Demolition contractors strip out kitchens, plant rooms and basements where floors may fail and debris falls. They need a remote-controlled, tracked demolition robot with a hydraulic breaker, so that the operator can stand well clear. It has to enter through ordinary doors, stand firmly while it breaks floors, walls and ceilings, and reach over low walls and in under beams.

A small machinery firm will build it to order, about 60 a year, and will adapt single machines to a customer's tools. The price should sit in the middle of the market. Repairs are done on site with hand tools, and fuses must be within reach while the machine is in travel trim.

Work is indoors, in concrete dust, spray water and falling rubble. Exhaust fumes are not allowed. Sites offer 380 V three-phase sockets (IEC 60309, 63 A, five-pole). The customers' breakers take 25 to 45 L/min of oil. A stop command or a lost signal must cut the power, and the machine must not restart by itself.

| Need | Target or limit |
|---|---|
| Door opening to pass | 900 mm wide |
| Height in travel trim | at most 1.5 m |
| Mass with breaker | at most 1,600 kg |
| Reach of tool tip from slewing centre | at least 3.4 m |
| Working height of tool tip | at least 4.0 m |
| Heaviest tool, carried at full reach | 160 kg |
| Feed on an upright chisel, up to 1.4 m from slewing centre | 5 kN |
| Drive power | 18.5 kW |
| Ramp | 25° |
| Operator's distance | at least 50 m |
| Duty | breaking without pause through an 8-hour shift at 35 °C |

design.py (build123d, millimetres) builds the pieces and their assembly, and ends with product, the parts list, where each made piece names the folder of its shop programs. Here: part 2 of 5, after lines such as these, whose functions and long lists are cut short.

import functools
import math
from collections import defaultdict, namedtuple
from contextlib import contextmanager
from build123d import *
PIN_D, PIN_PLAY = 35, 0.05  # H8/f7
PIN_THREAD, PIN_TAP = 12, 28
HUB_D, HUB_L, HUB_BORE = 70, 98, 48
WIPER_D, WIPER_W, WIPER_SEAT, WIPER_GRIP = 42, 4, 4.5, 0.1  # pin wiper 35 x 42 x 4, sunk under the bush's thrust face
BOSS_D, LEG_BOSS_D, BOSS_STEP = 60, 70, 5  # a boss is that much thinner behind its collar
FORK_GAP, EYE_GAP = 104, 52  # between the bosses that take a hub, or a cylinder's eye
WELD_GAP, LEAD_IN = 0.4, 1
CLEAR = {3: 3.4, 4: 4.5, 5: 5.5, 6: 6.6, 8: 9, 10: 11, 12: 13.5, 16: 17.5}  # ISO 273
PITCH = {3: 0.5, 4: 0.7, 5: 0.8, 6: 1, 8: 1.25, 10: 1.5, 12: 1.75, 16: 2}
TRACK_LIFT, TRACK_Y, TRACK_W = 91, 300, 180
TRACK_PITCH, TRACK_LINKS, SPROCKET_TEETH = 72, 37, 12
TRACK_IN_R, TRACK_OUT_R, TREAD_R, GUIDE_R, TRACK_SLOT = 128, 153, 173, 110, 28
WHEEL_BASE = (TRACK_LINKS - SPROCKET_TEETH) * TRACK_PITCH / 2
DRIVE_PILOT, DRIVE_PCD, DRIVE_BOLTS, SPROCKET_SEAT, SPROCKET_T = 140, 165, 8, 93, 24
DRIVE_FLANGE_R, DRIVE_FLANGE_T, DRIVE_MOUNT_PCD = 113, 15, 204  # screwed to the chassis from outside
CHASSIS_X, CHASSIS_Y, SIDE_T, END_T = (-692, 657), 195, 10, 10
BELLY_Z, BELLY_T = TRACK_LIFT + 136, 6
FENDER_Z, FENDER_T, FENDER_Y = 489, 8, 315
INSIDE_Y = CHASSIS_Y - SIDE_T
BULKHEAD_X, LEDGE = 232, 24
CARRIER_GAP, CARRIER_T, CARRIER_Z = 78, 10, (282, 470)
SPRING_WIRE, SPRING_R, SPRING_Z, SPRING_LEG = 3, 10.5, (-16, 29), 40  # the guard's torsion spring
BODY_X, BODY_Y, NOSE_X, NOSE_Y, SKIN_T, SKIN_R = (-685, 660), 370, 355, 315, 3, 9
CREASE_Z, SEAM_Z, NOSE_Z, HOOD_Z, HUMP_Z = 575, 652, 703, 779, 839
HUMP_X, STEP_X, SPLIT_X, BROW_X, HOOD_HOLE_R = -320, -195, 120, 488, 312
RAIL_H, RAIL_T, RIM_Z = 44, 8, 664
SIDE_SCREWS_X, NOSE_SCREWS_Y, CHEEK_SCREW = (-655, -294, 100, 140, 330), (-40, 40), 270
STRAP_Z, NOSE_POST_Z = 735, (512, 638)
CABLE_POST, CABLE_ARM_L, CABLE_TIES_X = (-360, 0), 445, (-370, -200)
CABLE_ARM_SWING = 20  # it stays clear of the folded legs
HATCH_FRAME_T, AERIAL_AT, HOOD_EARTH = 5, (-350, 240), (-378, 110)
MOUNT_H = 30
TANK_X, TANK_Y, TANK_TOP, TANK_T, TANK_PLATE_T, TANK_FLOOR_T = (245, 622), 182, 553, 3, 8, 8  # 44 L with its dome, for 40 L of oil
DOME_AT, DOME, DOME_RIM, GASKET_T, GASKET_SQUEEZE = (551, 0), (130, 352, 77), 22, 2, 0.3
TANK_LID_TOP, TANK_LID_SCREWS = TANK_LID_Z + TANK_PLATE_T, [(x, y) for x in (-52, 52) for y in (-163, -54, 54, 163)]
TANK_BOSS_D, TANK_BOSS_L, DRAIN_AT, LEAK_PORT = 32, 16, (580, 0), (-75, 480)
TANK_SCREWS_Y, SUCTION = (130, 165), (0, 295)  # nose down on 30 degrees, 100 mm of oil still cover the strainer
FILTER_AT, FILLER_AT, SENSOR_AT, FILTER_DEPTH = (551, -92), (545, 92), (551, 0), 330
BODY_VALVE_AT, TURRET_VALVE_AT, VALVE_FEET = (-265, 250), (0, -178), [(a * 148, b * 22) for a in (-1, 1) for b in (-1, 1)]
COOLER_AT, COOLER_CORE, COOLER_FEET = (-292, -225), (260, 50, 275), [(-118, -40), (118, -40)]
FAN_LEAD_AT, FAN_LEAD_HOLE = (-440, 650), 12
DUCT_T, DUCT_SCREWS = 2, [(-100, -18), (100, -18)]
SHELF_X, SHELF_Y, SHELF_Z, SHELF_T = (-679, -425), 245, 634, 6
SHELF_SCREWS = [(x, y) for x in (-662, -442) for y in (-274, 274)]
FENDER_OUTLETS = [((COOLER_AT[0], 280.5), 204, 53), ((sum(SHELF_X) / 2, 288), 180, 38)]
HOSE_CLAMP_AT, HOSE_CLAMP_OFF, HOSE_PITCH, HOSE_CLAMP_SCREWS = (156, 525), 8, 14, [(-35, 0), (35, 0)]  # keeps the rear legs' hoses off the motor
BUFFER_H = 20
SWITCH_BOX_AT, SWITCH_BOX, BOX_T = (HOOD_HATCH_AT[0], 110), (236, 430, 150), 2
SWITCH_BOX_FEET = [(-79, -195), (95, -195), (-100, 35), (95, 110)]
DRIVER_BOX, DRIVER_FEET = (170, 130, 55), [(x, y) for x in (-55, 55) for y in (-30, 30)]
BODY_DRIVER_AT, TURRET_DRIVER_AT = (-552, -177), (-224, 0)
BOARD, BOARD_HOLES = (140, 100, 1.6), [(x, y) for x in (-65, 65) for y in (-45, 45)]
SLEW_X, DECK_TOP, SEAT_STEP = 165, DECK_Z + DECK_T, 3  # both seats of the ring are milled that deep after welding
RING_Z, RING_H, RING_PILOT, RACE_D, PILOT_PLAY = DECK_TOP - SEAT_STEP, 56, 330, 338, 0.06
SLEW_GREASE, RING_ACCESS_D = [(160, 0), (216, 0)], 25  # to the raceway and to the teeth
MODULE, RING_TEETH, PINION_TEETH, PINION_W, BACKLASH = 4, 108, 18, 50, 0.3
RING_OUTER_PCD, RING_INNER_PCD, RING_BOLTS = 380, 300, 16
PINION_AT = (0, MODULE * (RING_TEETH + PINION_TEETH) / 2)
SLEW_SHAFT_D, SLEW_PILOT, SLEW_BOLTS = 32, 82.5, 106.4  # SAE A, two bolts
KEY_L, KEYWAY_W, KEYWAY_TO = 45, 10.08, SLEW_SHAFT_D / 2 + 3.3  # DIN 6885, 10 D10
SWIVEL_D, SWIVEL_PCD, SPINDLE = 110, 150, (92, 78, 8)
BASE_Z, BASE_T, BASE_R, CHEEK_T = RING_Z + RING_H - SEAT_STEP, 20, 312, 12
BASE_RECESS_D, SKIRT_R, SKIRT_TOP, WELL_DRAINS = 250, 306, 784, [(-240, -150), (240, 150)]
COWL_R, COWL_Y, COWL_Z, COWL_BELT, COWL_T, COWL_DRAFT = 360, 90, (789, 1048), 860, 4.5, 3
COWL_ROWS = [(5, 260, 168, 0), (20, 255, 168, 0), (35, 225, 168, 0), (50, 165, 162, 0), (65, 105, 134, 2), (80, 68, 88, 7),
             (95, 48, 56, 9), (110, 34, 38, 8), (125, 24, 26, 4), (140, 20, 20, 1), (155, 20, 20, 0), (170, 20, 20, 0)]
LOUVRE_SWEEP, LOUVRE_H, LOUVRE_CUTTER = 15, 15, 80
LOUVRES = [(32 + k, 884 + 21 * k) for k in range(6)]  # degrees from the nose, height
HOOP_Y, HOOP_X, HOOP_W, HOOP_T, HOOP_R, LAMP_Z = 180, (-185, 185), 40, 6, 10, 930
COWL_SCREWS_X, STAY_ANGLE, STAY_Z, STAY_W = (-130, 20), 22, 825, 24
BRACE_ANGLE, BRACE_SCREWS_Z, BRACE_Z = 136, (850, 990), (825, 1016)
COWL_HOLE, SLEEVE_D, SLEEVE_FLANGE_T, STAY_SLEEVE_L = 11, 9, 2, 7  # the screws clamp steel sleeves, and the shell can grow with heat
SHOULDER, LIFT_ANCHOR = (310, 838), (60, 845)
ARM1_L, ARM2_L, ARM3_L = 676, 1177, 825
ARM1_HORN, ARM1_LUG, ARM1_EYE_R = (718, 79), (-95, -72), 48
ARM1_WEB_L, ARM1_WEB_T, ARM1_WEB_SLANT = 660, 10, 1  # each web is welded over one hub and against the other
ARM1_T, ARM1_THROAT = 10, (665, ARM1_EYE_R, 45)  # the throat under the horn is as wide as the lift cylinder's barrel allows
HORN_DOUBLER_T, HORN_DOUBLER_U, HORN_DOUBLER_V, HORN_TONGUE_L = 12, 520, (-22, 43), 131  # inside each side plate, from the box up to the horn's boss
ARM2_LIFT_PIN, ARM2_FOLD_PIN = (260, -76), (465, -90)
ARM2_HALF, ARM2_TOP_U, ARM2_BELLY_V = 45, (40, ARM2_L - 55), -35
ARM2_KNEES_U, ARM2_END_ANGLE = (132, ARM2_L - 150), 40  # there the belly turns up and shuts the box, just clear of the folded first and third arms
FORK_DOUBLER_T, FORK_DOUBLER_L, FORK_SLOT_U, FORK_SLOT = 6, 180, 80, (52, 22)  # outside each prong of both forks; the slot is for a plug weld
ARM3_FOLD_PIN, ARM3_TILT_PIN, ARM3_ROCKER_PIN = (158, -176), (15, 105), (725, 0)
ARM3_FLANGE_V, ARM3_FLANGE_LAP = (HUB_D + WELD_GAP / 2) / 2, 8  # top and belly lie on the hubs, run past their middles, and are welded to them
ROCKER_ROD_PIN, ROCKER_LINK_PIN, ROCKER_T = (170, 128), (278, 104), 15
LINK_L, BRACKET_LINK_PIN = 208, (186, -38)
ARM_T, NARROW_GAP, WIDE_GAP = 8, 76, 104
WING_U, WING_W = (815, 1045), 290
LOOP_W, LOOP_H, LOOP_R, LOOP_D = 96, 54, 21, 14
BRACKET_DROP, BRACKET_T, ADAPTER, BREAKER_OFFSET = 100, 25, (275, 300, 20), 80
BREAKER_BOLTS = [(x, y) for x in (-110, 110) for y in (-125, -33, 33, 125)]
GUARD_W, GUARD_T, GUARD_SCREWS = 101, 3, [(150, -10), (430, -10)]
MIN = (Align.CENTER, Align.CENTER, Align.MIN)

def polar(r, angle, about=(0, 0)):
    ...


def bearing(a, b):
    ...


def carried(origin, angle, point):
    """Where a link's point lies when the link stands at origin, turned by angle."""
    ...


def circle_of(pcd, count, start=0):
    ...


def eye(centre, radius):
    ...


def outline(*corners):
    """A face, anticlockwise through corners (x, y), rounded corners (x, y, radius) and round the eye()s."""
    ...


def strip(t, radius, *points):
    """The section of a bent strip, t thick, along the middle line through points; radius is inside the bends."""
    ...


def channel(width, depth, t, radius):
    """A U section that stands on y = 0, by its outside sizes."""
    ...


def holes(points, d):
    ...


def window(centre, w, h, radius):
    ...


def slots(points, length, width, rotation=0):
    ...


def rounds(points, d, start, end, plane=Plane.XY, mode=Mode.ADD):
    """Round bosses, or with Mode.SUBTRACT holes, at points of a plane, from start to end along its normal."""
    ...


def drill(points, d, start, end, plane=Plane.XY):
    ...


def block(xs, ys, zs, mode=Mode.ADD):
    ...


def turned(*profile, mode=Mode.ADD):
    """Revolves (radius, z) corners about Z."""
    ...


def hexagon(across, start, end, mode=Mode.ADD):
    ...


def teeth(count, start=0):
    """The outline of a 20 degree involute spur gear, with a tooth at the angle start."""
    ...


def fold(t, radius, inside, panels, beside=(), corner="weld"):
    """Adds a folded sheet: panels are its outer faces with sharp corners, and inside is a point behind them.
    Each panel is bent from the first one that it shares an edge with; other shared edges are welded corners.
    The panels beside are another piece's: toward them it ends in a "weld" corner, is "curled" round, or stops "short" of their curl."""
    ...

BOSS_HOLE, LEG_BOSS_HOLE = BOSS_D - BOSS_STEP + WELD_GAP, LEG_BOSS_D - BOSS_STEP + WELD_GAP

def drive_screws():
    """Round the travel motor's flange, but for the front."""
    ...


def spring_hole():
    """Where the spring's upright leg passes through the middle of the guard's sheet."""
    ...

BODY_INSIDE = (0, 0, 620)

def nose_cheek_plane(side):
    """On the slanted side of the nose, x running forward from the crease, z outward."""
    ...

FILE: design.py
def front_hood_panels():
    rear, front = SPLIT_X + 0.5, BODY_X[1]
    brow = BODY_Y + (NOSE_Y - BODY_Y) * (BROW_X - NOSE_X) / (front - NOSE_X)
    both = lambda points: points + [(x, -y, z) for x, y, z in points[::-1]]
    across = [both([(rear, BODY_Y, HOOD_Z), (NOSE_X, BODY_Y, HOOD_Z), (BROW_X, brow, HOOD_Z)]),
              both([(BROW_X, brow, HOOD_Z), (front, NOSE_Y, NOSE_Z)]), both([(front, NOSE_Y, NOSE_Z), (front, NOSE_Y, SEAM_Z)])]
    return across, {s: [[(rear, s * BODY_Y, SEAM_Z), (rear, s * BODY_Y, HOOD_Z), (NOSE_X, s * BODY_Y, HOOD_Z), (NOSE_X, s * BODY_Y, SEAM_Z)],
                        [(NOSE_X, s * BODY_Y, SEAM_Z), (NOSE_X, s * BODY_Y, HOOD_Z), (BROW_X, s * brow, HOOD_Z), (front, s * NOSE_Y, NOSE_Z), (front, s * NOSE_Y, SEAM_Z)]] for s in (-1, 1)}


def make_front_hood():
    across, sides = front_hood_panels()
    with BuildPart() as part:
        fold(SKIN_T, SKIN_R, BODY_INSIDE, across, sides[1] + sides[-1], "curled")
        drill([(SLEW_X, 0)], 2 * HOOD_HOLE_R, HOOD_Z - SKIN_T, HOOD_Z)
        drill([(y, RIM_Z) for y in NOSE_SCREWS_Y], CLEAR[8], BODY_X[1] - SKIN_T, BODY_X[1], Plane.YZ)
    return part.part


def front_hood_side(side):
    across, sides = front_hood_panels()
    with BuildPart() as part:
        fold(SKIN_T, SKIN_R, BODY_INSIDE, sides[side], across, "short")
        drill([(x, RIM_Z) for x in SIDE_SCREWS_X if x > SPLIT_X] + [(SPLIT_X + 14, STRAP_Z)], CLEAR[8], -side * (BODY_Y - SKIN_T), -side * BODY_Y, Plane.XZ)
        drill([(CHEEK_SCREW, 0)], CLEAR[8], -SKIN_T, 0, nose_cheek_plane(side))
    return part.part


def make_left_nose_side():
    return front_hood_side(1)


def make_right_nose_side():
    return front_hood_side(-1)


CABLE_SEAT, CABLE_ARM_W, CABLE_ARM_T = 40, 64, 4
STOP_R, STOP_D, STOP_DEPTH = 26, 10, 16
CLAMP_X, CLAMP_H, CLAMP_SCREWS = -110, 36, [(0, -16.5), (0, 16.5)]  # DIN 3015-1, size 3
MAINS_D, MAINS_Z, ARM_EARTH, TIE_W, TIE_T = 20, CABLE_ARM_T + CLAMP_H / 2, (-60, 0), 7.6, 1.5
SADDLE_X, SADDLE_R, SADDLE_SWEEP, SADDLE_W, SADDLE_FOOT_T, SADDLE_SCREWS = -377, 80, 70, 34, 7, [(-347, -21), (-347, 21)]


def make_cable_post():
    foot, top = -SKIN_T - HATCH_FRAME_T, CABLE_SEAT + CABLE_ARM_T + 0.4
    with BuildPart() as part:
        turned((0, foot), (15, foot), (15, 0), (35, 0), (35, CABLE_SEAT - 1), (34, CABLE_SEAT), (15, CABLE_SEAT), (15, top - 0.5), (14.5, top), (0, top))
        drill([(0, 0)], 12, top - PIN_TAP, top)  # M12
        drill([(0, 0)], 12 - PITCH[12], top - PIN_TAP - 6, top)
        drill([(-STOP_R, 0)], STOP_D, CABLE_SEAT - STOP_DEPTH, CABLE_SEAT)  # for the stop pin
    return part.part


def make_cable_arm():
    with BuildPart() as part:
        extrude(Plane.YZ.offset(-CABLE_ARM_L) * channel(CABLE_ARM_W + 16, 46, CABLE_ARM_T, 6), CABLE_ARM_L + 40)
        with BuildSketch(Plane.XZ):  # the cheeks taper toward the tip, and are slotted for cable ties
            add(outline((-CABLE_ARM_L - 1, 30), (-CABLE_ARM_L + 50, 47), (-CABLE_ARM_L - 1, 47)))
            with Locations(*[(x, MAINS_Z + MAINS_D / 2 + TIE_T - 3.5) for x in CABLE_TIES_X]):
                SlotOverall(24, 7)
        extrude(amount=CABLE_ARM_W, both=True, mode=Mode.SUBTRACT)
        with BuildSketch():
            Circle(15.2)
            with Locations((-CABLE_ARM_L, 0)):
                RectangleRounded(2 * (CABLE_ARM_L + SADDLE_X + 2), SADDLE_W + 2, 1)  # the cable drops through here, on its saddle
            SlotArc(Edge.make_three_point_arc(*[polar(STOP_R, 180 + a) for a in (-CABLE_ARM_SWING, 0, CABLE_ARM_SWING)]), STOP_D + 0.4)
        extrude(amount=CABLE_ARM_T, mode=Mode.SUBTRACT)
        drill([*[(CLAMP_X, y) for _, y in CLAMP_SCREWS], *SADDLE_SCREWS, ARM_EARTH], CLEAR[6], 0, CABLE_ARM_T)
    return part.part


def make_cable_saddle():
    """Leads the trailing cable down off the arm in a wide groove, clear of all steel edges."""
    bend = Axis((SADDLE_X, 0, MAINS_Z - SADDLE_R), (0, -1, 0))
    with BuildPart() as part:
        with BuildSketch(Plane.YZ.offset(SADDLE_X)):
            add(outline((-SADDLE_W / 2, CABLE_ARM_T), (SADDLE_W / 2, CABLE_ARM_T), (SADDLE_W / 2, MAINS_Z + 2, 2), (-SADDLE_W / 2, MAINS_Z + 2, 2)))
            slots([(0, MAINS_Z + MAINS_D / 2)], 2 * MAINS_D + 1, MAINS_D + 1, 90)
        revolve(axis=bend, revolution_arc=SADDLE_SWEEP)
        with BuildSketch(Plane.XY.offset(CABLE_ARM_T)):
            add(outline((SADDLE_X, -29, 4), (SADDLE_X + 45, -29, 6), (SADDLE_X + 45, 29, 6), (SADDLE_X, 29, 4)))
            holes(SADDLE_SCREWS, CLEAR[6])
        extrude(amount=SADDLE_FOOT_T)
    return part.part


# ================================================================ turret, drawn about the slew axis
RING_ACCESS = polar(RING_OUTER_PCD / 2, 1.5 * 360 / RING_BOLTS)  # slewing brings it over each of the outer ring's screws


def base_blank():
    with BuildPart() as part:
        with BuildSketch():
            Circle(BASE_R)
            window((0, 0), SPINDLE[0] + 2, SPINDLE[1] + 2, SPINDLE[2] + 1)  # turns the swivel's spindle by its flats
            holes([PINION_AT], SLEW_PILOT + PILOT_PLAY)
        extrude(amount=BASE_T)
    return part.part


def base_holes():
    """Sizes and places; those of 6 to 12 are threads."""
    return {CLEAR[12]: circle_of(RING_INNER_PCD, RING_BOLTS, 180 / RING_BOLTS), RING_ACCESS_D: [RING_ACCESS], 14: WELL_DRAINS,
            12: [(side * SLEW_BOLTS / 2, PINION_AT[1]) for side in (-1, 1)], 8: [carried(TURRET_VALVE_AT, 0, p) for p in VALVE_FEET],
            6: [carried(TURRET_DRIVER_AT, 90, p) for p in DRIVER_FEET] + SLEW_GREASE}


def make_turret_base():
    with BuildPart() as part:
        add(base_blank())
        with BuildSketch():  # seats and centres the inner ring; it is cut in one set-up with the slew motor's pilot bore
            Circle((RACE_D + PILOT_PLAY) / 2)
            holes([(0, 0)], BASE_RECESS_D)
        extrude(amount=SEAT_STEP, mode=Mode.SUBTRACT)
        for d, points in base_holes().items():
            drill(points, d, 0, BASE_T)
    return part.part


SKIRT_SEAM = 0.2  # degrees


def make_turret_skirt():
    """Shuts the turret's well off from the body."""
    with BuildPart() as part:
        with BuildSketch(Plane.XZ):
            add(outline((SKIRT_R - SKIN_T, 0), (SKIRT_R, 0), (SKIRT_R, SKIRT_TOP - BASE_Z - BASE_T), (SKIRT_R - SKIN_T, SKIRT_TOP - BASE_Z - BASE_T)))
        revolve(axis=Axis.Z, revolution_arc=360 - SKIRT_SEAM)
    return part.part


def make_turret_cheek():
    floor, toe, back = BASE_Z + BASE_T, SHOULDER[0] + 25, SHOULDER[0] - 41
    throat = [(toe, 687, 8), (back, 687, 30), (back, 736, 30)]  # takes the caps of the arm's lug pin
    with BuildPart() as part:
        with BuildSketch():
            add(outline((LIFT_ANCHOR[0] - 50, floor), (toe, floor), *throat, eye(SHOULDER, 54), (180, 790, 55), eye(LIFT_ANCHOR, 50)))
            holes([SHOULDER, LIFT_ANCHOR], BOSS_HOLE)
            window((SLEW_X, 700), 100, 76, 20)  # for the swivel's pipes and hoses
        extrude(amount=CHEEK_T / 2, both=True)
    return part.part


def make_turret_rib():
    with BuildPart() as part:
        Box(ARM_T, 130, FORK_GAP)
    return part.part


def make_pinion():
    with BuildPart() as part:
        extrude(teeth(PINION_TEETH), PINION_W)
        drill([(0, 0)], SLEW_SHAFT_D, 0, PINION_W)
        block((0, KEYWAY_TO), (-KEYWAY_W / 2, KEYWAY_W / 2), (0, PINION_W), Mode.SUBTRACT)
    return part.part


def hoop_line():
    (rear, front), floor, top = HOOP_X, BASE_Z + BASE_T, COWL_Z[1] - COWL_T - HOOP_T / 2
    return [(rear, floor), (rear, top), (70, top), (front, 980), (front, floor)]


def make_cowl_hoop():
    top, front = hoop_line()[1][1], HOOP_X[1]
    with BuildPart() as part:
        extrude(Plane.XZ * strip(HOOP_T, HOOP_R, *hoop_line()), HOOP_W / 2, both=True)
        drill([(x, 0) for x in COWL_SCREWS_X], 6, top - HOOP_T, top + HOOP_T)  # M6
        drill([(0, LAMP_Z)], CLEAR[8], front - HOOP_T, front + HOOP_T, Plane.YZ)
    return part.part


def cowl_radius(z):
    return COWL_R - (z - COWL_Z[0]) * math.tan(math.radians(COWL_DRAFT))


def stay_plane(side):
    """Square to the cowl's band at its front screw."""
    return Plane((0, 0, STAY_Z), (0, 0, 1), (*polar(1, side * STAY_ANGLE), 0))


def make_cowl_stay():
    face = cowl_radius(STAY_Z - STAY_W / 2) - STAY_SLEEVE_L - HOOP_T / 2
    knee = carried((0, 0), STAY_ANGLE, (face, 32))
    with BuildPart() as part:
        extrude(strip(HOOP_T, 10, (HOOP_X[1] + HOOP_T / 2, HOOP_Y - 10), (HOOP_X[1] + 40, HOOP_Y - 10), knee, carried((0, 0), STAY_ANGLE, (face, -14))), STAY_W / 2, both=True)
        drill([(0, 0)], 6, face - HOOP_T, face + HOOP_T, Plane((0, 0, 0), (0, 0, 1), (*polar(1, STAY_ANGLE), 0)))  # M6
    return part.part


def brace_points():
    """Where the two rear screws' sleeves bear on the cowl, as (radius, z); the upper one lies on its sunk panel."""
    low, high = BRACE_SCREWS_Z
    return (cowl_radius(low), low), (cowl_radius(high) - 1.3, high)


def brace_planes(side):
    """Square to the brace at each of its screws, on the cowl's outside."""
    lean = bearing(*brace_points()) - 90
    out = Vector(*polar(1, side * BRACE_ANGLE))
    return [Plane(out * r + Vector(0, 0, z), z_dir=out * math.cos(math.radians(lean)) + Vector(0, 0, math.sin(math.radians(lean)))) for r, z in brace_points()]


def cowl_brace(side):
    """Stands out from the hoop's rear leg."""
    (r, z), way = brace_points()[0], bearing(*brace_points())
    r, z = polar(STAY_SLEEVE_L + HOOP_T / 2, way + 90, (r, z))
    knees = [(r + (level - z) / math.tan(math.radians(way)), level) for level in BRACE_Z]
    radial = Plane((0, 0, 0), (*polar(1, side * BRACE_ANGLE), 0), (*polar(1, side * BRACE_ANGLE - 90), 0))
    with BuildPart() as part:
        extrude(radial * strip(HOOP_T, HOOP_R, (200, BRACE_Z[0]), *knees, (200, BRACE_Z[1])), STAY_W / 2, both=True)
        block((HOOP_X[0] - HOOP_T / 2, 0), (-COWL_R, COWL_R), COWL_Z, Mode.SUBTRACT)
        for plane in brace_planes(side):
            drill([(0, 0)], 6, -STAY_SLEEVE_L + 1, -STAY_SLEEVE_L - HOOP_T - 1, plane)  # M6
    return part.part


def make_left_cowl_brace():
    return cowl_brace(1)


def make_right_cowl_brace():
    return cowl_brace(-1)


@functools.cache
def cowl_body(wall=0, below=0):
    """The left cowl's outer form, or with wall the room inside it, lofted round the slew axis."""
    low, top, sections = COWL_Z[0] - below, COWL_Z[1] - wall, []
    for angle, wide, high, panel in COWL_ROWS:
        spring, ledge = COWL_Z[1] - high, COWL_BELT - wall * panel / 40
        reach = cowl_radius(spring) - panel - wall
        side = [(60 - 2 * wall, top), (60 - 2 * wall, low), (cowl_radius(low) - wall, low), (cowl_radius(ledge) - wall, ledge), (cowl_radius(ledge + 18) - panel - wall, ledge + 18), (reach, spring)]
        shoulder = [(reach - (wide - wall) * (1 - math.cos(k * math.pi / 12)), spring + (top - spring) * math.sin(k * math.pi / 12)) for k in range(7)]
        curve = Edge.make_spline(shoulder, [(0, (top - spring) * math.pi / 12), ((wall - wide) * math.pi / 12, 0)], parameters=list(range(7)), scale=False)
        wire = Wire([*(Edge.make_line(a, b) for a, b in zip(side, side[1:])), curve, Edge.make_line(shoulder[-1], side[0])])
        sections.append(Plane((0, 0, 0), (*polar(1, angle), 0), (*polar(1, angle - 90), 0)) * wire)
    return Solid.make_loft(sections)


def louvre_arc(middle, z):
    """Three points on the middle line of a louvre's slot, which reaches through the shoulder at its upper edge."""
    points = []
    for angle in (middle - LOUVRE_SWEEP / 2, middle, middle + LOUVRE_SWEEP / 2):
        before, after = next(pair for pair in zip(COWL_ROWS, COWL_ROWS[1:]) if pair[1][0] > angle)
        _, wide, high, _ = (a + (b - a) * (angle - before[0]) / (after[0] - before[0]) for a, b in zip(before, after))
        rise = (z + LOUVRE_H / 2 - COWL_Z[1] + high) / (high - COWL_T)
        inside = cowl_radius(COWL_Z[1] - high) - wide + (wide - COWL_T) * math.sqrt(1 - rise ** 2)
        points.append(polar(inside - 5 + LOUVRE_CUTTER / 2, angle))
    return points


@functools.cache
def make_left_cowl():
    with BuildPart() as part:
        add(cowl_body())
        add(cowl_body(COWL_T, 10), mode=Mode.SUBTRACT)
        block((-400, 400), (-10, COWL_Y), (COWL_Z[0] - 20, COWL_Z[1] + 20), Mode.SUBTRACT)
        for middle, z in LOUVRES:
            with BuildSketch(Plane.XY.offset(z)):
                SlotArc(Edge.make_three_point_arc(*louvre_arc(middle, z)), LOUVRE_CUTTER)
            extrude(amount=LOUVRE_H / 2, both=True, mode=Mode.SUBTRACT)
        drill([(x, HOOP_Y) for x in COWL_SCREWS_X], COWL_HOLE, COWL_Z[1] - 20, COWL_Z[1] + 5)
        drill([(0, 0)], COWL_HOLE, COWL_R - 20, COWL_R + 5, stay_plane(1))
        for plane in brace_planes(1):
            drill([(0, 0)], COWL_HOLE, -10, 5, plane)
    return part.part


def make_right_cowl():
    with BuildPart() as part:
        add(mirror(make_left_cowl(), Plane.XZ, mode=Mode.PRIVATE))
    return part.part


# ================================================================ arms
def make_first_arm_side():
    with BuildPart() as part:
        with BuildSketch():
            add(outline(eye((0, 0), ARM1_EYE_R), eye(ARM1_LUG, 39), (40, -ARM1_EYE_R, 70), eye((ARM1_L, 0), ARM1_EYE_R), eye(ARM1_HORN, 39), ARM1_THROAT))
            holes([(0, 0), (ARM1_L, 0)], HUB_D + WELD_GAP)
            holes([ARM1_LUG, ARM1_HORN], BOSS_D + WELD_GAP)
        extrude(amount=ARM1_T / 2, both=True)
    return part.part


def make_horn_doubler():
    """Rides on the elbow's hub, and cups the horn's boss."""
    (low, top), hub, seat = HORN_DOUBLER_V, (ARM1_L, 0), BOSS_D / 2
    with BuildPart() as part:
        with BuildSketch():
            add(outline((HORN_DOUBLER_U, low, 8), (ARM1_L, low), polar(HUB_D / 2 - 2, 10, hub), polar(HUB_D / 2 + 7, 10, hub), polar(seat + 5, -50, ARM1_HORN), polar(seat - 2, -50, ARM1_HORN),
                        polar(seat - 2, 185, ARM1_HORN), polar(seat + 5, 185, ARM1_HORN), (ARM1_THROAT[0] + 3, top, 30), (HORN_DOUBLER_U, top, 5)))
            holes([hub], HUB_D + WELD_GAP)
            holes([ARM1_HORN], BOSS_D + WELD_GAP)
        extrude(amount=HORN_DOUBLER_T / 2, both=True)
    return part.part


def make_first_arm_web():
    with BuildPart() as part:
        Box(ARM1_WEB_L, ARM1_WEB_T, NARROW_GAP, align=(Align.MAX, Align.MIN, Align.CENTER))
    return part.part


def make_first_arm_top():
    with BuildPart() as part:
        add(make_first_arm_web())
        for side in (-1, 1):  # its tongue runs on between the horn's doublers
            block((-HORN_TONGUE_L, 0), (0, ARM1_WEB_T), (side * (NARROW_GAP / 2 - HORN_DOUBLER_T), side * NARROW_GAP), Mode.SUBTRACT)
    return part.part


def first_web_place():
    """The top web lies on the shoulder's hub, and its end meets the elbow's."""
    seat, (u, v) = (HUB_D + WELD_GAP / 2) / 2, polar(ARM1_L, ARM1_WEB_SLANT)
    return Rot(Z=-ARM1_WEB_SLANT) * Pos(u - math.sqrt(seat ** 2 - (seat - v) ** 2), seat)


def make_second_arm_side():
    with BuildPart() as part:
        with BuildSketch():
            add(outline(eye((0, 0), ARM2_HALF), eye(ARM2_LIFT_PIN, 41), eye(ARM2_FOLD_PIN, 41), (590, -ARM2_HALF, 200), eye((ARM2_L, 0), ARM2_HALF)))
            holes([(0, 0), ARM2_LIFT_PIN, ARM2_FOLD_PIN, (ARM2_L, 0)], BOSS_HOLE)
        extrude(amount=ARM_T / 2, both=True)
    return part.part


def make_second_arm_top():
    with BuildPart() as part:
        block(ARM2_TOP_U, (ARM2_HALF - ARM_T, ARM2_HALF), (-WIDE_GAP / 2, WIDE_GAP / 2))
    return part.part

def make_second_arm_belly():
    slant = math.radians(ARM2_END_ANGLE)
    ramp = (ARM2_HALF - ARM_T - WELD_GAP / 4 - ARM_T / 2 * math.cos(slant) - ARM2_BELLY_V) / math.sin(slant)
    rear, front = [(u, ARM2_BELLY_V) for u in ARM2_KNEES_U]
    with BuildPart() as part:
        extrude(strip(ARM_T, 16, polar(ramp, 180 - ARM2_END_ANGLE, rear), rear, front, polar(ramp, ARM2_END_ANGLE, front)), WIDE_GAP / 2, both=True)
        drill([(ARM2_L / 2, 0)], 10, -ARM2_BELLY_V - ARM_T, -ARM2_BELLY_V + ARM_T, Plane.XZ)  # vents the box for welding
    return part.part


def fork_doubler(slot_v, *edge):
    """From its pin along the arm; it cups the fork's boss."""
    with BuildPart() as part:
        with BuildSketch():
            add(outline(*edge))
            holes([(0, 0)], BOSS_D + WELD_GAP)
            slots([(FORK_SLOT_U, slot_v)], *FORK_SLOT, 90)
        extrude(amount=FORK_DOUBLER_T / 2, both=True)
    return part.part


def make_elbow_doubler():
    return fork_doubler(-8, (0, -39), (95, -62, 20), (FORK_DOUBLER_L, -36, 12), (FORK_DOUBLER_L, 24, 12), (110, 39, 40), (0, 39))


def make_knuckle_doubler():
    return fork_doubler(0, (0, -39), (FORK_DOUBLER_L, -39, 12), (FORK_DOUBLER_L, 39, 12), (0, 39))


def make_wing():
    with BuildPart() as part:
        with BuildSketch():
            RectangleRounded(WING_U[1] - WING_U[0], WING_W, 25)
            window((0, 0), 120, 60, 20)  # plug weld
        extrude(amount=5)
    return part.part


BULKHEAD_PORTS = [(30, 16), (30, -24)]  # out from the arm's side, and across the arm


def make_hose_bracket():
    with BuildPart() as part:
        with BuildSketch():
            add(outline((0, -45), (55, -45, 15), (55, 45), (0, 45)))
            holes(BULKHEAD_PORTS, 18.5)
        extrude(amount=3, both=True)
    return part.part


def make_hose_loop():
    half = LOOP_W / 2
    with BuildPart() as part:
        with BuildLine() as line:
            FilletPolyline((-half, 0), (-half, LOOP_H), (half, LOOP_H), (half, 0), radius=LOOP_R)
        with BuildSketch(Plane((-half, 0, 0), z_dir=(0, 1, 0))):
            Circle(LOOP_D / 2)
        sweep(path=line.line)
    return part.part


def make_third_arm_side():
    with BuildPart() as part:
        with BuildSketch():
            add(outline(eye((0, 0), 46), eye(ARM3_FOLD_PIN, 39), (318, -45, 150), eye((ARM3_L, 0), 44), (190, 45, 200), eye(ARM3_TILT_PIN, 39)))
            holes([(0, 0), ARM3_ROCKER_PIN, (ARM3_L, 0)], HUB_D + WELD_GAP)
            holes([ARM3_FOLD_PIN, ARM3_TILT_PIN], BOSS_HOLE)
        extrude(amount=ARM_T / 2, both=True)
    return part.part


def make_third_arm_top():
    with BuildPart() as part:
        block((-ARM3_FLANGE_LAP, ARM3_L + ARM3_FLANGE_LAP), (ARM3_FLANGE_V, ARM3_FLANGE_V + ARM_T), (-NARROW_GAP / 2, NARROW_GAP / 2))
    return part.part


def make_third_arm_belly():
    v = -ARM3_FLANGE_V - ARM_T / 2
    with BuildPart() as part:
        extrude(strip(ARM_T, 150, (208, -158), (312, v), (ARM3_L + ARM3_FLANGE_LAP, v)), NARROW_GAP / 2, both=True)
        drill([(ARM3_ROCKER_PIN[0], 0)], 20, -v - ARM_T, -v + ARM_T, Plane.XZ)  # to the rocker hub's nipple, in the flange that is loaded least
    return part.part


def make_third_arm_rib():
    with BuildPart() as part:
        Box(170, ARM_T, NARROW_GAP)
    return part.part


def make_rocker():
    with BuildPart() as part:
        with BuildSketch():
            add(outline(eye((0, 0), 35), (79, 45, 40), (172, 78, 110), eye(ROCKER_LINK_PIN, 36), eye(ROCKER_ROD_PIN, 38), (45, 95, 200)))  # it arches over the wrist
            holes([(0, 0), ROCKER_ROD_PIN, ROCKER_LINK_PIN], PIN_D)
        extrude(amount=ROCKER_T / 2, both=True)
    return part.part


def make_link_side():
    with BuildPart() as part:
        with BuildSketch():
            with Locations((LINK_L / 2, 0)):
                Rectangle(LINK_L - 44, 52)
            holes([(0, 0), (LINK_L, 0)], HUB_D + WELD_GAP)
        extrude(amount=ARM_T / 2, both=True)
    return part.part


def make_link_face():
    with BuildPart() as part:
        Box(LINK_L - 60.4, ARM_T, 56)
    return part.part


def make_bracket_cheek():
    with BuildPart() as part:
        with BuildSketch():
            add(outline((-42, -BRACKET_DROP), (205, -BRACKET_DROP), eye(BRACKET_LINK_PIN, 35), (85, -22, 90), eye((0, 0), 35)))
            holes([(0, 0), BRACKET_LINK_PIN], PIN_D)
        extrude(amount=BRACKET_T / 2, both=True)
    return part.part


def breaker_plate():
    """The outline of the breaker's top flange, notched for its hoses."""
    x, y = ADAPTER[0] / 2, ADAPTER[1] / 2
    half = [(-x, -y, 14), (-40, -y, 8), (-28, 45 - y, 20), (28, 45 - y, 20), (40, -y, 8), (x, -y, 14)]
    return outline(*half, *[(-c[0], -c[1], c[2]) for c in half])


def make_adapter_plate():
    with BuildPart() as part:
        with BuildSketch():
            add(breaker_plate())
            holes(BREAKER_BOLTS, CLEAR[16])
        extrude(amount=ADAPTER[2])
    return part.part


def make_barrel_guard():
    with BuildPart() as part:
        extrude(Plane((40, 54, 0), (0, 0, 1), (1, 0, 0)) * channel(GUARD_W, 84, GUARD_T, 5), 470)
        with BuildSketch():
            add(outline((39, -31), (110, -31), (39, 25)))
            add(outline((455, -31), (511, -31), (511, 20)))
        extrude(amount=GUARD_W, both=True, mode=Mode.SUBTRACT)
        drill(GUARD_SCREWS, CLEAR[8], -GUARD_W, GUARD_W)
    return part.part


ROD_GUARD_Y, ROD_GUARD_SCREWS = 46, [(-28, -12), (-28, 12)]  # from the rod's pin


def make_rod_guard():
    with BuildPart() as part:
        extrude(Plane((-405, ROD_GUARD_Y, 0), (0, 0, 1), (1, 0, 0)) * channel(GUARD_W - 12, 42, GUARD_T, 5), 395)
        extrude(outline((-50, 3), (-9, 3), (-9, 30), (-26, 30)), GUARD_W, both=True, mode=Mode.SUBTRACT)
        drill([(z, x) for x, z in ROD_GUARD_SCREWS], CLEAR[6], ROD_GUARD_Y - GUARD_T, ROD_GUARD_Y, Plane.ZX)
    return part.part


# ================================================================ tank, shelf and switch box
def tank_screws():
    return [(x, side * y) for x in (BULKHEAD_X - LEDGE / 2, CHASSIS_X[1] - END_T - LEDGE / 2) for side in (-1, 1) for y in TANK_SCREWS_Y]


def make_tank_floor():
    rear, front, y = BULKHEAD_X - LEDGE + 0.5, CHASSIS_X[1] - END_T - 0.5, INSIDE_Y - 0.5
    with BuildPart() as part:
        with BuildSketch():
            add(outline((rear, -y, 8), (front, -y, 8), (front, y, 8), (rear, y, 8)))
            holes(tank_screws(), CLEAR[10])
            holes([DRAIN_AT], TANK_BOSS_D + WELD_GAP)
        extrude(amount=TANK_FLOOR_T)
    return part.part


TANK_H = TANK_TOP - TANK_PLATE_T - BELLY_Z - TANK_FLOOR_T


def make_tank_wall():
    """One side and half of the front."""
    x, y = TANK_X[1] - TANK_T / 2, TANK_Y - TANK_T / 2
    with BuildPart() as part:
        extrude(strip(TANK_T, 6, (x, 0), (x, y), (TANK_X[0] + TANK_PLATE_T, y)), TANK_H / 2, both=True)
    return part.part


def make_tank_back():
    at = (SUCTION[0], SUCTION[1] - BELLY_Z - TANK_FLOOR_T)
    with BuildPart() as part:
        with BuildSketch():
            Rectangle(2 * TANK_Y, TANK_H, align=(Align.CENTER, Align.MIN))
            holes([at], 62)
            holes([(LEAK_PORT[0], LEAK_PORT[1] - BELLY_Z - TANK_FLOOR_T)], TANK_BOSS_D + WELD_GAP)
            holes([carried(at, 0, p) for p in circle_of(88, 4, 45)], 8)  # M8
        extrude(amount=TANK_PLATE_T)
    return part.part


def make_tank_boss():
    with BuildPart() as part:
        rounds([(0, 0)], TANK_BOSS_D, -TANK_BOSS_L, 0)
        drill([(0, 0)], 16, -TANK_BOSS_L, 0)  # M16 x 1.5
    return part.part


def make_tank_baffle():
    with BuildPart() as part:
        with BuildSketch():
            add(outline((-TANK_Y + TANK_T, 30), (-TANK_Y + 33, 0), (TANK_Y - 33, 0), (TANK_Y - TANK_T, 30), (TANK_Y - TANK_T, 210), (-TANK_Y + TANK_T, 210)))
        extrude(amount=TANK_T)
    return part.part


def make_tank_top():
    with BuildPart() as part:
        with BuildSketch():
            add(outline((TANK_X[0], -TANK_Y), (TANK_X[1], -TANK_Y, 9), (TANK_X[1], TANK_Y, 9), (TANK_X[0], TANK_Y)))
            window(DOME_AT, DOME[0] - 16, DOME[1] - 16, 10)
        extrude(amount=TANK_PLATE_T)
    return part.part


def make_dome_wall():
    """One side and one end of the dome, which is the tank's air space and its way in for cleaning."""
    x, y = (DOME[0] - TANK_T) / 2, (DOME[1] - TANK_T) / 2
    with BuildPart() as part:
        extrude(strip(TANK_T, 6, (x, -y + TANK_T / 2), (x, y), (-x - TANK_T / 2, y)), DOME[2] / 2, both=True)
    return part.part


def dome_plate(t, hole, open_middle=True):
    with BuildPart() as part:
        with BuildSketch():
            RectangleRounded(*DOME[:2], 1)
            holes(TANK_LID_SCREWS, hole)
            if open_middle:
                window((0, 0), DOME[0] - 2 * DOME_RIM, DOME[1] - 2 * DOME_RIM, 15)
        extrude(amount=t)
    return part.part


def make_dome_flange():
    return dome_plate(TANK_PLATE_T, 8)  # M8


def make_dome_gasket():
    return dome_plate(GASKET_T, CLEAR[8])


FITTING_SPANS = {"Return filter": (FILTER_AT, 52), "Filler breather": (FILLER_AT, 40)}


def make_tank_lid():
    with BuildPart() as part:
        add(Pos(*DOME_AT) * dome_plate(TANK_PLATE_T, CLEAR[8], False))
        drill([FILTER_AT], 72, 0, TANK_PLATE_T)
        drill([FILLER_AT], 42, 0, TANK_PLATE_T)
        drill([SENSOR_AT], TANK_BOSS_D + WELD_GAP, 0, TANK_PLATE_T)
        drill([(x, y + side * span) for (x, y), span in FITTING_SPANS.values() for side in (-1, 1)], 8, 0, TANK_PLATE_T)  # M8
    return part.part


DUCT_Y, DUCT_GAP = 3 + SKIN_T - BODY_Y, 3  # its edge stays that far from skin and rail


def make_cooler_duct():
    """Roof and front cheek of the duct behind the cooler's fan, about the cooler's foot."""
    half, top, back = COOLER_CORE[0] / 2 + DUCT_T + 0.5, COOLER_CORE[2] + DUCT_T, 14 - COOLER_CORE[1] / 2
    wall, rail = DUCT_Y - COOLER_AT[1], SEAM_Z - 20 - FENDER_Z
    cheek = [(back, top), (wall, top), (wall, rail + RAIL_H + DUCT_GAP), (wall + RAIL_T, rail + RAIL_H + DUCT_GAP), (wall + RAIL_T, rail - DUCT_GAP), (wall, rail - DUCT_GAP),
             (wall, CREASE_Z - FENDER_Z + 2), (wall + BODY_Y - NOSE_Y, 1), (back, 1)]
    with BuildPart() as part:
        fold(DUCT_T, 2, (0, -50, 100), [[(0.5 - half, back, top), (0.5 - half, wall, top), (half, wall, top), (half, back, top)], [(half, *p) for p in cheek]])
        drill(DUCT_SCREWS, CLEAR[6], COOLER_CORE[2], COOLER_CORE[2] + DUCT_T)
    return part.part


def make_duct_wall():
    """Stands on the shelf's right leg, and carries the duct on to the rear wall."""
    y, top = -SHELF_Y - (SHELF_T + DUCT_T) / 2, FENDER_Z + COOLER_CORE[2] + DUCT_T / 2
    with BuildPart() as part:
        extrude(Plane.YZ.offset(SHELF_X[0]) * strip(DUCT_T, 2, (y, SHELF_Z - 40), (y, top), (DUCT_Y, top)), SHELF_X[1] - SHELF_X[0])
        drill([p for p in SHELF_SCREWS if p[1] < 0], 16, top - DUCT_T, top + DUCT_T)  # the way to the shelf's screws
        drill([(SHELF_X[0], DUCT_Y)], 16, top - DUCT_T, top + DUCT_T)  # clears the hood's round corner
        drill([FAN_LEAD_AT], FAN_LEAD_HOLE, -y - DUCT_T, -y + DUCT_T, Plane.XZ)
    return part.part


def make_shelf():
    foot, top, y = FENDER_Z + SHELF_T / 2, SHELF_Z - SHELF_T / 2, SHELF_Y
    with BuildPart() as part:
        extrude(Plane.YZ.offset(SHELF_X[0]) * strip(SHELF_T, 8, (-y - 45, foot), (-y, foot), (-y, top), (y, top), (y, foot), (y + 45, foot)), SHELF_X[1] - SHELF_X[0])
        drill(SHELF_SCREWS, CLEAR[8], FENDER_Z, FENDER_Z + SHELF_T)
        with BuildSketch(Plane.XY.offset(FENDER_Z)):  # the right foot is cut back round the fender's opening
            (x, out), length, width = FENDER_OUTLETS[1]
            with Locations((x, -out)):
                RectangleRounded(length, width, 10)
        extrude(amount=SHELF_T, mode=Mode.SUBTRACT)
        drill([carried(SWITCH_BOX_AT, 0, p) for p in SWITCH_BOX_FEET] + [carried(BODY_DRIVER_AT, 0, p) for p in DRIVER_FEET], 6, SHELF_Z - SHELF_T, SHELF_Z)  # M6
    return part.part


# in the switch box: middle, size and what it is; each stands on two M4 studs at the ends of its length
SWITCHGEAR = {"Contactor": ((-5, -70), (55, 180, 120), "contactor 18.5 kW AC-3 40 A, 24 V coil, mirror contact, with overload relay 30-40 A set to 36 A, self-resetting", 1300),
              "Valve contactor": ((55, -5), (45, 58, 73), "DC contactor 24 V 25 A, 24 V coil, mirror contact", 250),
              "Mains terminals": ((58, -92), (54, 56, 60), "feed-through terminals 16 mm2, three poles and earth", 200),
              "Fuse holder": ((-73, 103), (80, 107, 77), "fuse holder 14 x 51, three poles, 50 A aM, 690 V", 450),
              "Power supply": ((-80, -42), (65, 124, 127), "power supply 380 V to 24 V 20 A, with input fuses", 900),
              "Phase monitor": ((-100, -160), (23, 70, 100), "phase sequence and failure relay 3 x 380 V", 130),
              "Thermistor relay": ((-58, -160), (23, 70, 100), "thermistor motor protection relay 24 V", 130),
              "Safety relay": ((-8, 100), (23, 100, 115), "two-channel safety relay 24 V, 6 A contacts, with feedback loop", 200),
              "Radio receiver": ((55, 95), (66, 80, 100), "radio receiver 433 MHz, 100 m, with CAN, two stop relays and a start relay, 24 V", 450)}
SWITCHES_Z = 750 - SHELF_Z - BUFFER_H
BOX_GLANDS = [(-172, 42, 32), (-120, 110, 20), (-20, 60, 20), (15, 60, 20)]  # in the front wall: y, z, thread
SWITCH_X, STOP_X, SWITCH_SCREWS = 18, -58, [(-36.5, 0), (36.5, 0)]
SEAL_T, SEAL_GAP, LID_BAR = 6, 4, (210, 14, 10)  # the lid seats on its bars, and squeezes the foam by a third
LID_Z, LID_SCREWS_X, LID_BAR_Y = SWITCH_BOX[2] + SEAL_GAP, (-85, 85), (SWITCH_BOX[1] + LID_BAR[1]) / 2
BOX_EARTH, LID_EARTH = (175, 45), (-40, -165)
# in the right wall, under the hatch, is all that ties the hood to the box: x, z
INLET_AT, AERIAL_SOCKET_AT, HOOD_STUD_AT = (22, 108), (-60, 118), (-92, 118)
CONNECTOR, CONNECTOR_CUT_OUT, INLET_H, CONNECTOR_ENTRY = (93, 43, 76), (86, 35), 29, (78, 40)  # heavy-duty connector, size 16 B
INLET_SCREWS = [(x, y) for x in (-51.5, 51.5) for y in (-16, 16)]


def gear_screws(name):
    (x, y), size = SWITCHGEAR[name][:2]
    return [(x, y + side * (size[1] / 2 + 7)) for side in (-1, 1)]


def make_switch_box():
    x, y, h = SWITCH_BOX[0] / 2, SWITCH_BOX[1] / 2, SWITCH_BOX[2]
    floor = [(-x, -y), (x, -y), (x, y), (-x, y)]
    with BuildPart() as part:
        fold(BOX_T, 2, (0, 0, h / 2), [[(*p, 0) for p in floor], *[[(*a, 0), (*b, 0), (*b, h), (*a, h)] for a, b in zip(floor, floor[1:] + floor[:1])]])
        drill(SWITCH_BOX_FEET, CLEAR[6], 0, BOX_T)
        drill([p for name in SWITCHGEAR for p in gear_screws(name)], 4, 0, BOX_T)  # for clinch studs
        drill([(STOP_X, SWITCHES_Z)], 22.3, -y, BOX_T - y, Plane.XZ)
        block((SWITCH_X - 29.5, SWITCH_X + 29.5), (y - BOX_T, y), (SWITCHES_Z - 29.5, SWITCHES_Z + 29.5), Mode.SUBTRACT)
        drill([carried((SWITCH_X, SWITCHES_Z), 0, p) for p in SWITCH_SCREWS], CLEAR[4], -y, BOX_T - y, Plane.XZ)
        for across, up, thread in BOX_GLANDS:
            drill([(across, up)], thread + 0.5, x - BOX_T, x, Plane.YZ)
        drill([BOX_EARTH], CLEAR[6], x - BOX_T, x, Plane.YZ)
        with BuildSketch(Plane.XZ.offset(y)):
            with Locations(INLET_AT):
                RectangleRounded(*CONNECTOR_CUT_OUT, 2)
        extrude(amount=-BOX_T, mode=Mode.SUBTRACT)
        for points, d in (([carried(INLET_AT, 0, p) for p in INLET_SCREWS], CLEAR[4]), ([AERIAL_SOCKET_AT], 12.5), ([HOOD_STUD_AT], CLEAR[6])):
            drill(points, d, y - BOX_T, y, Plane.XZ)
    return part.part


def lid_screws():
    return [(x, side * LID_BAR_Y) for x in LID_SCREWS_X for side in (-1, 1)]


def make_lid_bar():
    with BuildPart() as part:
        with BuildSketch():
            Rectangle(*LID_BAR[:2])
            holes([(x, 0) for x in LID_SCREWS_X], 4)  # M4
        extrude(amount=LID_BAR[2])
    return part.part


def make_switch_box_lid():
    with BuildPart() as part:
        extrude(Plane((0, 0, BOX_T), (1, 0, 0), (0, 1, 0)) * channel(SWITCH_BOX[0] + 2 * BOX_T + 5, 20, BOX_T, 2), SWITCH_BOX[1] / 2 + LID_BAR[1], both=True)
        drill(lid_screws(), CLEAR[4], 0, BOX_T)
        drill([LID_EARTH], CLEAR[6], 0, BOX_T)
    return part.part


def make_valve_board():
    with BuildPart() as part:
        with BuildSketch():
            Rectangle(*BOARD[:2])
            holes(BOARD_HOLES, 3.2)
        extrude(amount=BOARD[2])
    return part.part


# ================================================================ standard parts
def socket_screw(d, length):  # ISO 4762
    head, key = {4: (7, 3), 6: (10, 5), 8: (13, 6), 10: (16, 8), 12: (18, 10)}[d]
    with BuildPart() as part:
        turned((0, -length), (d / 2 - 0.5, -length), (d / 2, 0.5 - length), (d / 2, 0), (head / 2, 0), (head / 2, 0.9 * d), (head / 2 - 0.1 * d, d), (0, d))
        hexagon(key, 0.45 * d, d, Mode.SUBTRACT)
    return part.part


def button_screw(d, length):  # ISO 7380
    head, high, key = {3: (5.7, 1.65, 2), 4: (7.6, 2.2, 2.5), 6: (10.5, 3.3, 4), 8: (14, 4.4, 5)}[d]
    with BuildPart() as part:
        turned((0, -length), (d / 2 - 0.4, -length), (d / 2, 0.4 - length), (d / 2, 0), (head / 2, 0), (head / 2, 0.25 * high), (0.38 * head, 0.72 * high), (0.23 * head, high), (0, high))
        hexagon(key, 0.35 * high, high, Mode.SUBTRACT)
    return part.part


def make_cap_screw():  # ISO 10642 M12 x 30
    with BuildPart() as part:
        turned((0, -30), (4.8, -30), (6, -28.8), (6, -7.44), (13.44, 0), (0, 0))
        hexagon(8, -4.3, 0, Mode.SUBTRACT)
    return part.part


def hex_bolt(d, length):  # ISO 4017
    across, high = {10: (16, 6.4), 12: (18, 7.5), 16: (24, 10)}[d]
    with BuildPart() as part:
        turned((0, -length), (d / 2 - 0.6, -length), (d / 2, 0.6 - length), (d / 2, 0), (0, 0))
        hexagon(across, 0, high)
    return part.part


def nut(d, across, high):
    with BuildPart() as part:
        hexagon(across, 0, high)
        drill([(0, 0)], d, 0, high)
    return part.part


GREASE_NIPPLE_D = 6  # thread, major diameter
GREASE_NIPPLE_DEEP = 5.5  # length of the thread
GREASE_NIPPLE_AF = 7  # hexagon, across flats
GREASE_NIPPLE_BODY = 3  # height of the hexagon
GREASE_NIPPLE_ANGLE = 0  # the head's lean from the thread's axis
GREASE_NIPPLE_Z = 3  # height at which the head's axis leaves the thread's
GREASE_NIPPLE_OUT = 0  # along the head's axis to its foot
GREASE_NIPPLE_HEAD = 6.5  # diameter of the head's bead, which the coupler grips


def make_grease_nipple():
    lean = math.radians(GREASE_NIPPLE_ANGLE)
    along = (math.sin(lean), 0, math.cos(lean))
    with BuildPart() as nipple:
        Cylinder(GREASE_NIPPLE_D / 2, GREASE_NIPPLE_DEEP, align=(Align.CENTER, Align.CENTER, Align.MAX))
        chamfer(nipple.edges().group_by(Axis.Z)[0], 0.6)
        with BuildSketch():
            RegularPolygon(GREASE_NIPPLE_AF / 2, 6, major_radius=False, rotation=30)  # a flat faces +x
        extrude(amount=GREASE_NIPPLE_BODY)
        with BuildSketch(Plane(origin=(0, 0, GREASE_NIPPLE_Z), x_dir=(along[2], 0, -along[0]), z_dir=(0, -1, 0))):  # half the head
            f = GREASE_NIPPLE_OUT
            Polygon((0, 0), (3, 0), (3, f), (2.45, f + 1.4), (2.45, f + 2.8), (GREASE_NIPPLE_HEAD / 2, f + 3.8), (GREASE_NIPPLE_HEAD / 2, f + 4.9), (1.6, f + 7.5), (0, f + 7.5), align=None)
        revolve(axis=Axis((0, 0, GREASE_NIPPLE_Z), along))
        with Locations(Plane(origin=(0, 0, GREASE_NIPPLE_Z), x_dir=(along[2], 0, -along[0]), z_dir=along).offset(GREASE_NIPPLE_OUT + 7.5)):
            Cylinder(1, 1, mode=Mode.SUBTRACT)
            with Locations((0, 0, -0.9)):
                Sphere(0.9)  # the ball that closes it
        with Locations((0, 0, -GREASE_NIPPLE_DEEP)):
            Cylinder(1.25, GREASE_NIPPLE_DEEP + GREASE_NIPPLE_Z, align=(Align.CENTER, Align.CENTER, Align.MIN), mode=Mode.SUBTRACT)
    return nipple.part


def lock_nut(d):  # ISO 7040
    across, high, top = {4: (7, 3.2, 5), 6: (10, 5.2, 7), 8: (13, 6.8, 9.2), 10: (16, 8.4, 11.4), 16: (24, 14.8, 19.6)}[d]
    with BuildPart() as part:
        hexagon(across, 0, high)
        turned((d / 2, high), (0.47 * across, high), (0.47 * across, top - 0.07 * across), (0.4 * across, top), (d / 2, top))
        drill([(0, 0)], d, 0, top)
    return part.part


def washer(bore, outer, t):
    with BuildPart() as part:
        turned((bore / 2, 0), (outer / 2, 0), (outer / 2, t), (bore / 2, t))
    return part.part


def flanged_sleeve(length):
    with BuildPart() as part:
        turned((3.2, -length), (SLEEVE_D / 2, -length), (SLEEVE_D / 2, 0), (9, 0), (9, SLEEVE_FLANGE_T), (3.2, SLEEVE_FLANGE_T))
    return part.part


def dowel(d, length):
    with BuildPart() as part:
        rounds([(0, 0)], d, 0, length)
    return part.part


def make_pin_wiper():
    """Its lip points outward: it keeps dust and slurry out, and lets old grease pass."""
    case, lip = (WIPER_D + WIPER_GRIP) / 2, (PIN_D - PIN_PLAY) / 2
    with BuildPart() as part:
        turned((lip + 1, 0), (case, 0), (case, WIPER_W), (case - 1, WIPER_W), (case - 1, 1.2), (lip + 1.6, 1.2), (lip + 0.8, 3), (lip, 2.6))
    return part.part


def make_drain_plug():  # DIN 908 M16 x 1.5
    with BuildPart() as part:
        turned((0, -12), (8, -12), (8, 0), (10.5, 0), (10.5, 3), (0, 3))
        hexagon(8, -4.5, 3, Mode.SUBTRACT)
    return part.part


def make_leak_union():
    with BuildPart() as part:
        turned((4, -12), (8, -12), (8, 0), (7, 0), (7, 30), (4, 30))
        hexagon(22, 0, 8)
        drill([(0, 0)], 8, 0, 8)
    return part.part


def make_guard_spring():
    (near, far), leg = SPRING_Z, (-SPRING_R, -SPRING_LEG)
    with BuildPart() as part:
        rounds([(0, 0)], 2 * SPRING_R + SPRING_WIRE, near, far)  # 14 close coils
        rounds([(0, spring_hole()[2])], SPRING_WIRE, -SPRING_R, -spring_hole()[1] - 4, Plane.XZ)
        rounds([(leg[0], far - SPRING_WIRE)], SPRING_WIRE - 0.1, 0, SPRING_LEG, Plane.XZ)
        rounds([leg], SPRING_WIRE, far - 2 * SPRING_WIRE, CARRIER_GAP / 2 + 8)
        drill([(0, 0)], 2 * SPRING_R - SPRING_WIRE, near, far)
    return part.part


def make_cable_clamp():
    with BuildPart() as part:
        Box(30, 50, CLAMP_H, align=MIN)
        drill([(0, CLAMP_H / 2)], MAINS_D, -15, 15, Plane.YZ)
        drill(CLAMP_SCREWS, CLEAR[6], 0, CLAMP_H)
    return part.part


def make_hose_clamp():
    """From the wall along z."""
    with BuildPart() as part:
        Box(84, 25, 2 * HOSE_CLAMP_OFF, align=MIN)
        drill([(HOSE_PITCH * (k - 1.5), HOSE_CLAMP_OFF) for k in range(4)], 12, -15, 15, Plane.XZ)
        drill(HOSE_CLAMP_SCREWS, 6, 0, 2 * HOSE_CLAMP_OFF)
    return part.part


def make_cable_tie():
    """Round the cable arm, through its slots and over the cable."""
    y, top = CABLE_ARM_W / 2 + 8, MAINS_Z + MAINS_D / 2
    with BuildPart() as part:
        with BuildSketch(Plane.YZ):
            add(outline((-y - TIE_T, -TIE_T, 10 + TIE_T), (y + TIE_T, -TIE_T, 10 + TIE_T), (y + TIE_T, top + TIE_T, TIE_T), (-y - TIE_T, top + TIE_T, TIE_T)))
            add(outline((-y, 0, 10), (y, 0, 10), (y, top), (-y, top)), mode=Mode.SUBTRACT)
        extrude(amount=TIE_W / 2, both=True)
        block((-6, 6), (-26, -15), (-1, -9))  # its head
    return part.part


def make_blanking_plug():
    with BuildPart() as part:
        turned((0, -12), (RING_ACCESS_D / 2 - 1, -12), (RING_ACCESS_D / 2 + 0.2, -9), (RING_ACCESS_D / 2 + 0.2, 0), (16, 0), (16, 3, 1.5), (0, 3))
    return part.part


LUG_L, LUG_T, LUG_BARREL, STUD_NUT_H = 17, 1.1, 6.7, 7


def make_earth_lug():  # DIN 46234 6-10
    with BuildPart() as part:
        with BuildSketch():
            add(outline(eye((0, 0), 5.5), (10, -2.5), (10, 2.5)))
            holes([(0, 0)], 6.5)
        extrude(amount=LUG_T)
        rounds([(0, LUG_BARREL / 2 + 0.1)], LUG_BARREL, 9, LUG_L, Plane.YZ)
    return part.part


def make_lid_seal():
    with BuildPart() as part:
        with BuildSketch():
            Rectangle(SWITCH_BOX[0] + 4, SWITCH_BOX[1])  # out to the lid's flanges and to the bars, which keep it on the rim
            Rectangle(SWITCH_BOX[0] - 16, SWITCH_BOX[1] - 20, mode=Mode.SUBTRACT)
        extrude(amount=-SEAL_T)
    return part.part


def make_aerial():
    with BuildPart() as part:
        turned((0, -12), (6, -12), (6, 0), (24, 0), (23, 15, 6), (0, 15))
    return part.part


def make_key():  # DIN 6885 A 10 x 8
    with BuildPart() as part:
        with BuildSketch(Plane.YZ):
            SlotOverall(KEY_L, 10, rotation=90)
        extrude(amount=8)
    return part.part


def make_motor_mount():
    with BuildPart() as part:
        rounds([(0, 0)], 50, 0, MOUNT_H)
        rounds([(0, 0)], 10, -20, MOUNT_H + 32)
    return part.part


def make_box_mount():
    with BuildPart() as part:
        rounds([(0, 0)], 20, 0, BUFFER_H)
        rounds([(0, 0)], 6, -12, 0)
        drill([(0, 0)], 6, BUFFER_H - 10, BUFFER_H)
    return part.part


def gland(thread, cable):
    with BuildPart() as part:
        turned((cable / 2, -10), (thread / 2, -10), (thread / 2, 24), (cable / 2 + 2, 30), (cable / 2, 30))
        hexagon(thread + 4, 0, 6)
        hexagon(thread + 4, 12, 22)
        drill([(0, 0)], cable, -10, 30)
    return part.part


def grommet(bore, seat, rim, t):
    bore, seat, rim = bore / 2, seat / 2, rim / 2
    with BuildPart() as part:
        turned((bore, -t - 2), (rim, -t - 2), (rim, -t), (seat, -t), (seat, 0), (rim, 0), (rim, 2), (bore, 2))
    return part.part


# ================================================================ bought units
def track_spots(shift=0):
    """One place a link round the track's pitch line, y pointing outward, origin on the line between the wheels' centres."""
    half_turn, spots = SPROCKET_TEETH * TRACK_PITCH / 2, []
    for k in range(TRACK_LINKS):
        lower, run = divmod((k + shift) * TRACK_PITCH, WHEEL_BASE + half_turn)
        x = min(run, WHEEL_BASE)
        spots.append(Pos(WHEEL_BASE - x if lower else x, 0) * Rot(Z=-180 * (lower + max(run - WHEEL_BASE, 0) / half_turn)))
    return spots


def make_track():
    tread = outline((-21, TRACK_OUT_R - 4), (21, TRACK_OUT_R - 4), (13, TREAD_R), (-13, TREAD_R))
    guide = outline((-8, GUIDE_R), (8, GUIDE_R), (14, TRACK_IN_R + 2), (-14, TRACK_IN_R + 2))
    core = outline((-12, TRACK_IN_R), (12, TRACK_IN_R), (12, TRACK_OUT_R - 3), (-12, TRACK_OUT_R - 3))
    with BuildPart() as part:
        with BuildSketch(Plane.XY.offset(TRACK_SLOT / 2)):
            with Locations((WHEEL_BASE / 2, 0)):
                SlotCenterToCenter(WHEEL_BASE, 2 * TRACK_OUT_R)
                SlotCenterToCenter(WHEEL_BASE, 2 * TRACK_IN_R, mode=Mode.SUBTRACT)
            add([spot * tread for spot in track_spots()])
        extrude(amount=(TRACK_W - TRACK_SLOT) / 2)
        extrude([Pos(Z=TRACK_SLOT / 2) * spot * guide for spot in track_spots()], 18)
        mirror(about=Plane.XY)
        extrude([Pos(Z=-TRACK_SLOT / 2) * spot * core for spot in track_spots()], TRACK_SLOT)
    return part.part


DRIVE_PORT_X, DRIVE_PORTS, DRIVE_LEAK = 85, [(-18, 32), (18, 32)], (0, 56)  # on its front: up from the axle, and out from the chassis
HUB_FLANGE_R, HUB_FLANGE_Z = 92, SPROCKET_SEAT - 20


def make_travel_motor():
    with BuildPart() as part:
        turned((0, -SIDE_T), (DRIVE_PILOT / 2, -SIDE_T), (DRIVE_PILOT / 2, 0), (DRIVE_FLANGE_R, 0), (DRIVE_FLANGE_R, DRIVE_FLANGE_T), (72, DRIVE_FLANGE_T),
               (72, HUB_FLANGE_Z - 0.5), (50, HUB_FLANGE_Z - 0.5), (50, 160), (0, 160))
        block((50, DRIVE_PORT_X - 8), (-34, 34), (DRIVE_FLANGE_T, 66))  # counterbalance valve
        rounds(DRIVE_PORTS, 22, DRIVE_PORT_X - 8, DRIVE_PORT_X, Plane.YZ)
        rounds([DRIVE_LEAK], 16, DRIVE_PORT_X - 8, DRIVE_PORT_X, Plane.YZ)
        drill(drive_screws(), CLEAR[10], 0, DRIVE_FLANGE_T)
    return part.part


def make_travel_hub():
    with BuildPart() as part:
        turned((50.05, HUB_FLANGE_Z), (HUB_FLANGE_R, HUB_FLANGE_Z), (HUB_FLANGE_R, SPROCKET_SEAT), (DRIVE_PILOT / 2, SPROCKET_SEAT), (DRIVE_PILOT / 2, 171), (62, 179), (0, 179), (0, 160.5), (50.05, 160.5))
        drill(circle_of(DRIVE_PCD, DRIVE_BOLTS), 10, HUB_FLANGE_Z, SPROCKET_SEAT)
        drill([(0, 42), (-30, -30)], 14, 175, 179)  # oil plugs
    return part.part


def make_sprocket():
    root, tip, corners = TRACK_IN_R - 0.2, 148, []
    for k in range(SPROCKET_TEETH):
        at = 360 * (k + 0.5) / SPROCKET_TEETH
        corners += [polar(root / math.cos(math.radians(7)), at - 8), polar(tip, at - 3), polar(tip, at + 3), polar(root / math.cos(math.radians(7)), at + 8)]
    with BuildPart() as part:
        with BuildSketch():
            add(outline(*corners))
            holes([(0, 0)], DRIVE_PILOT + 0.1)
            holes(circle_of(DRIVE_PCD, DRIVE_BOLTS), CLEAR[10])
        extrude(amount=SPROCKET_T)
    return part.part
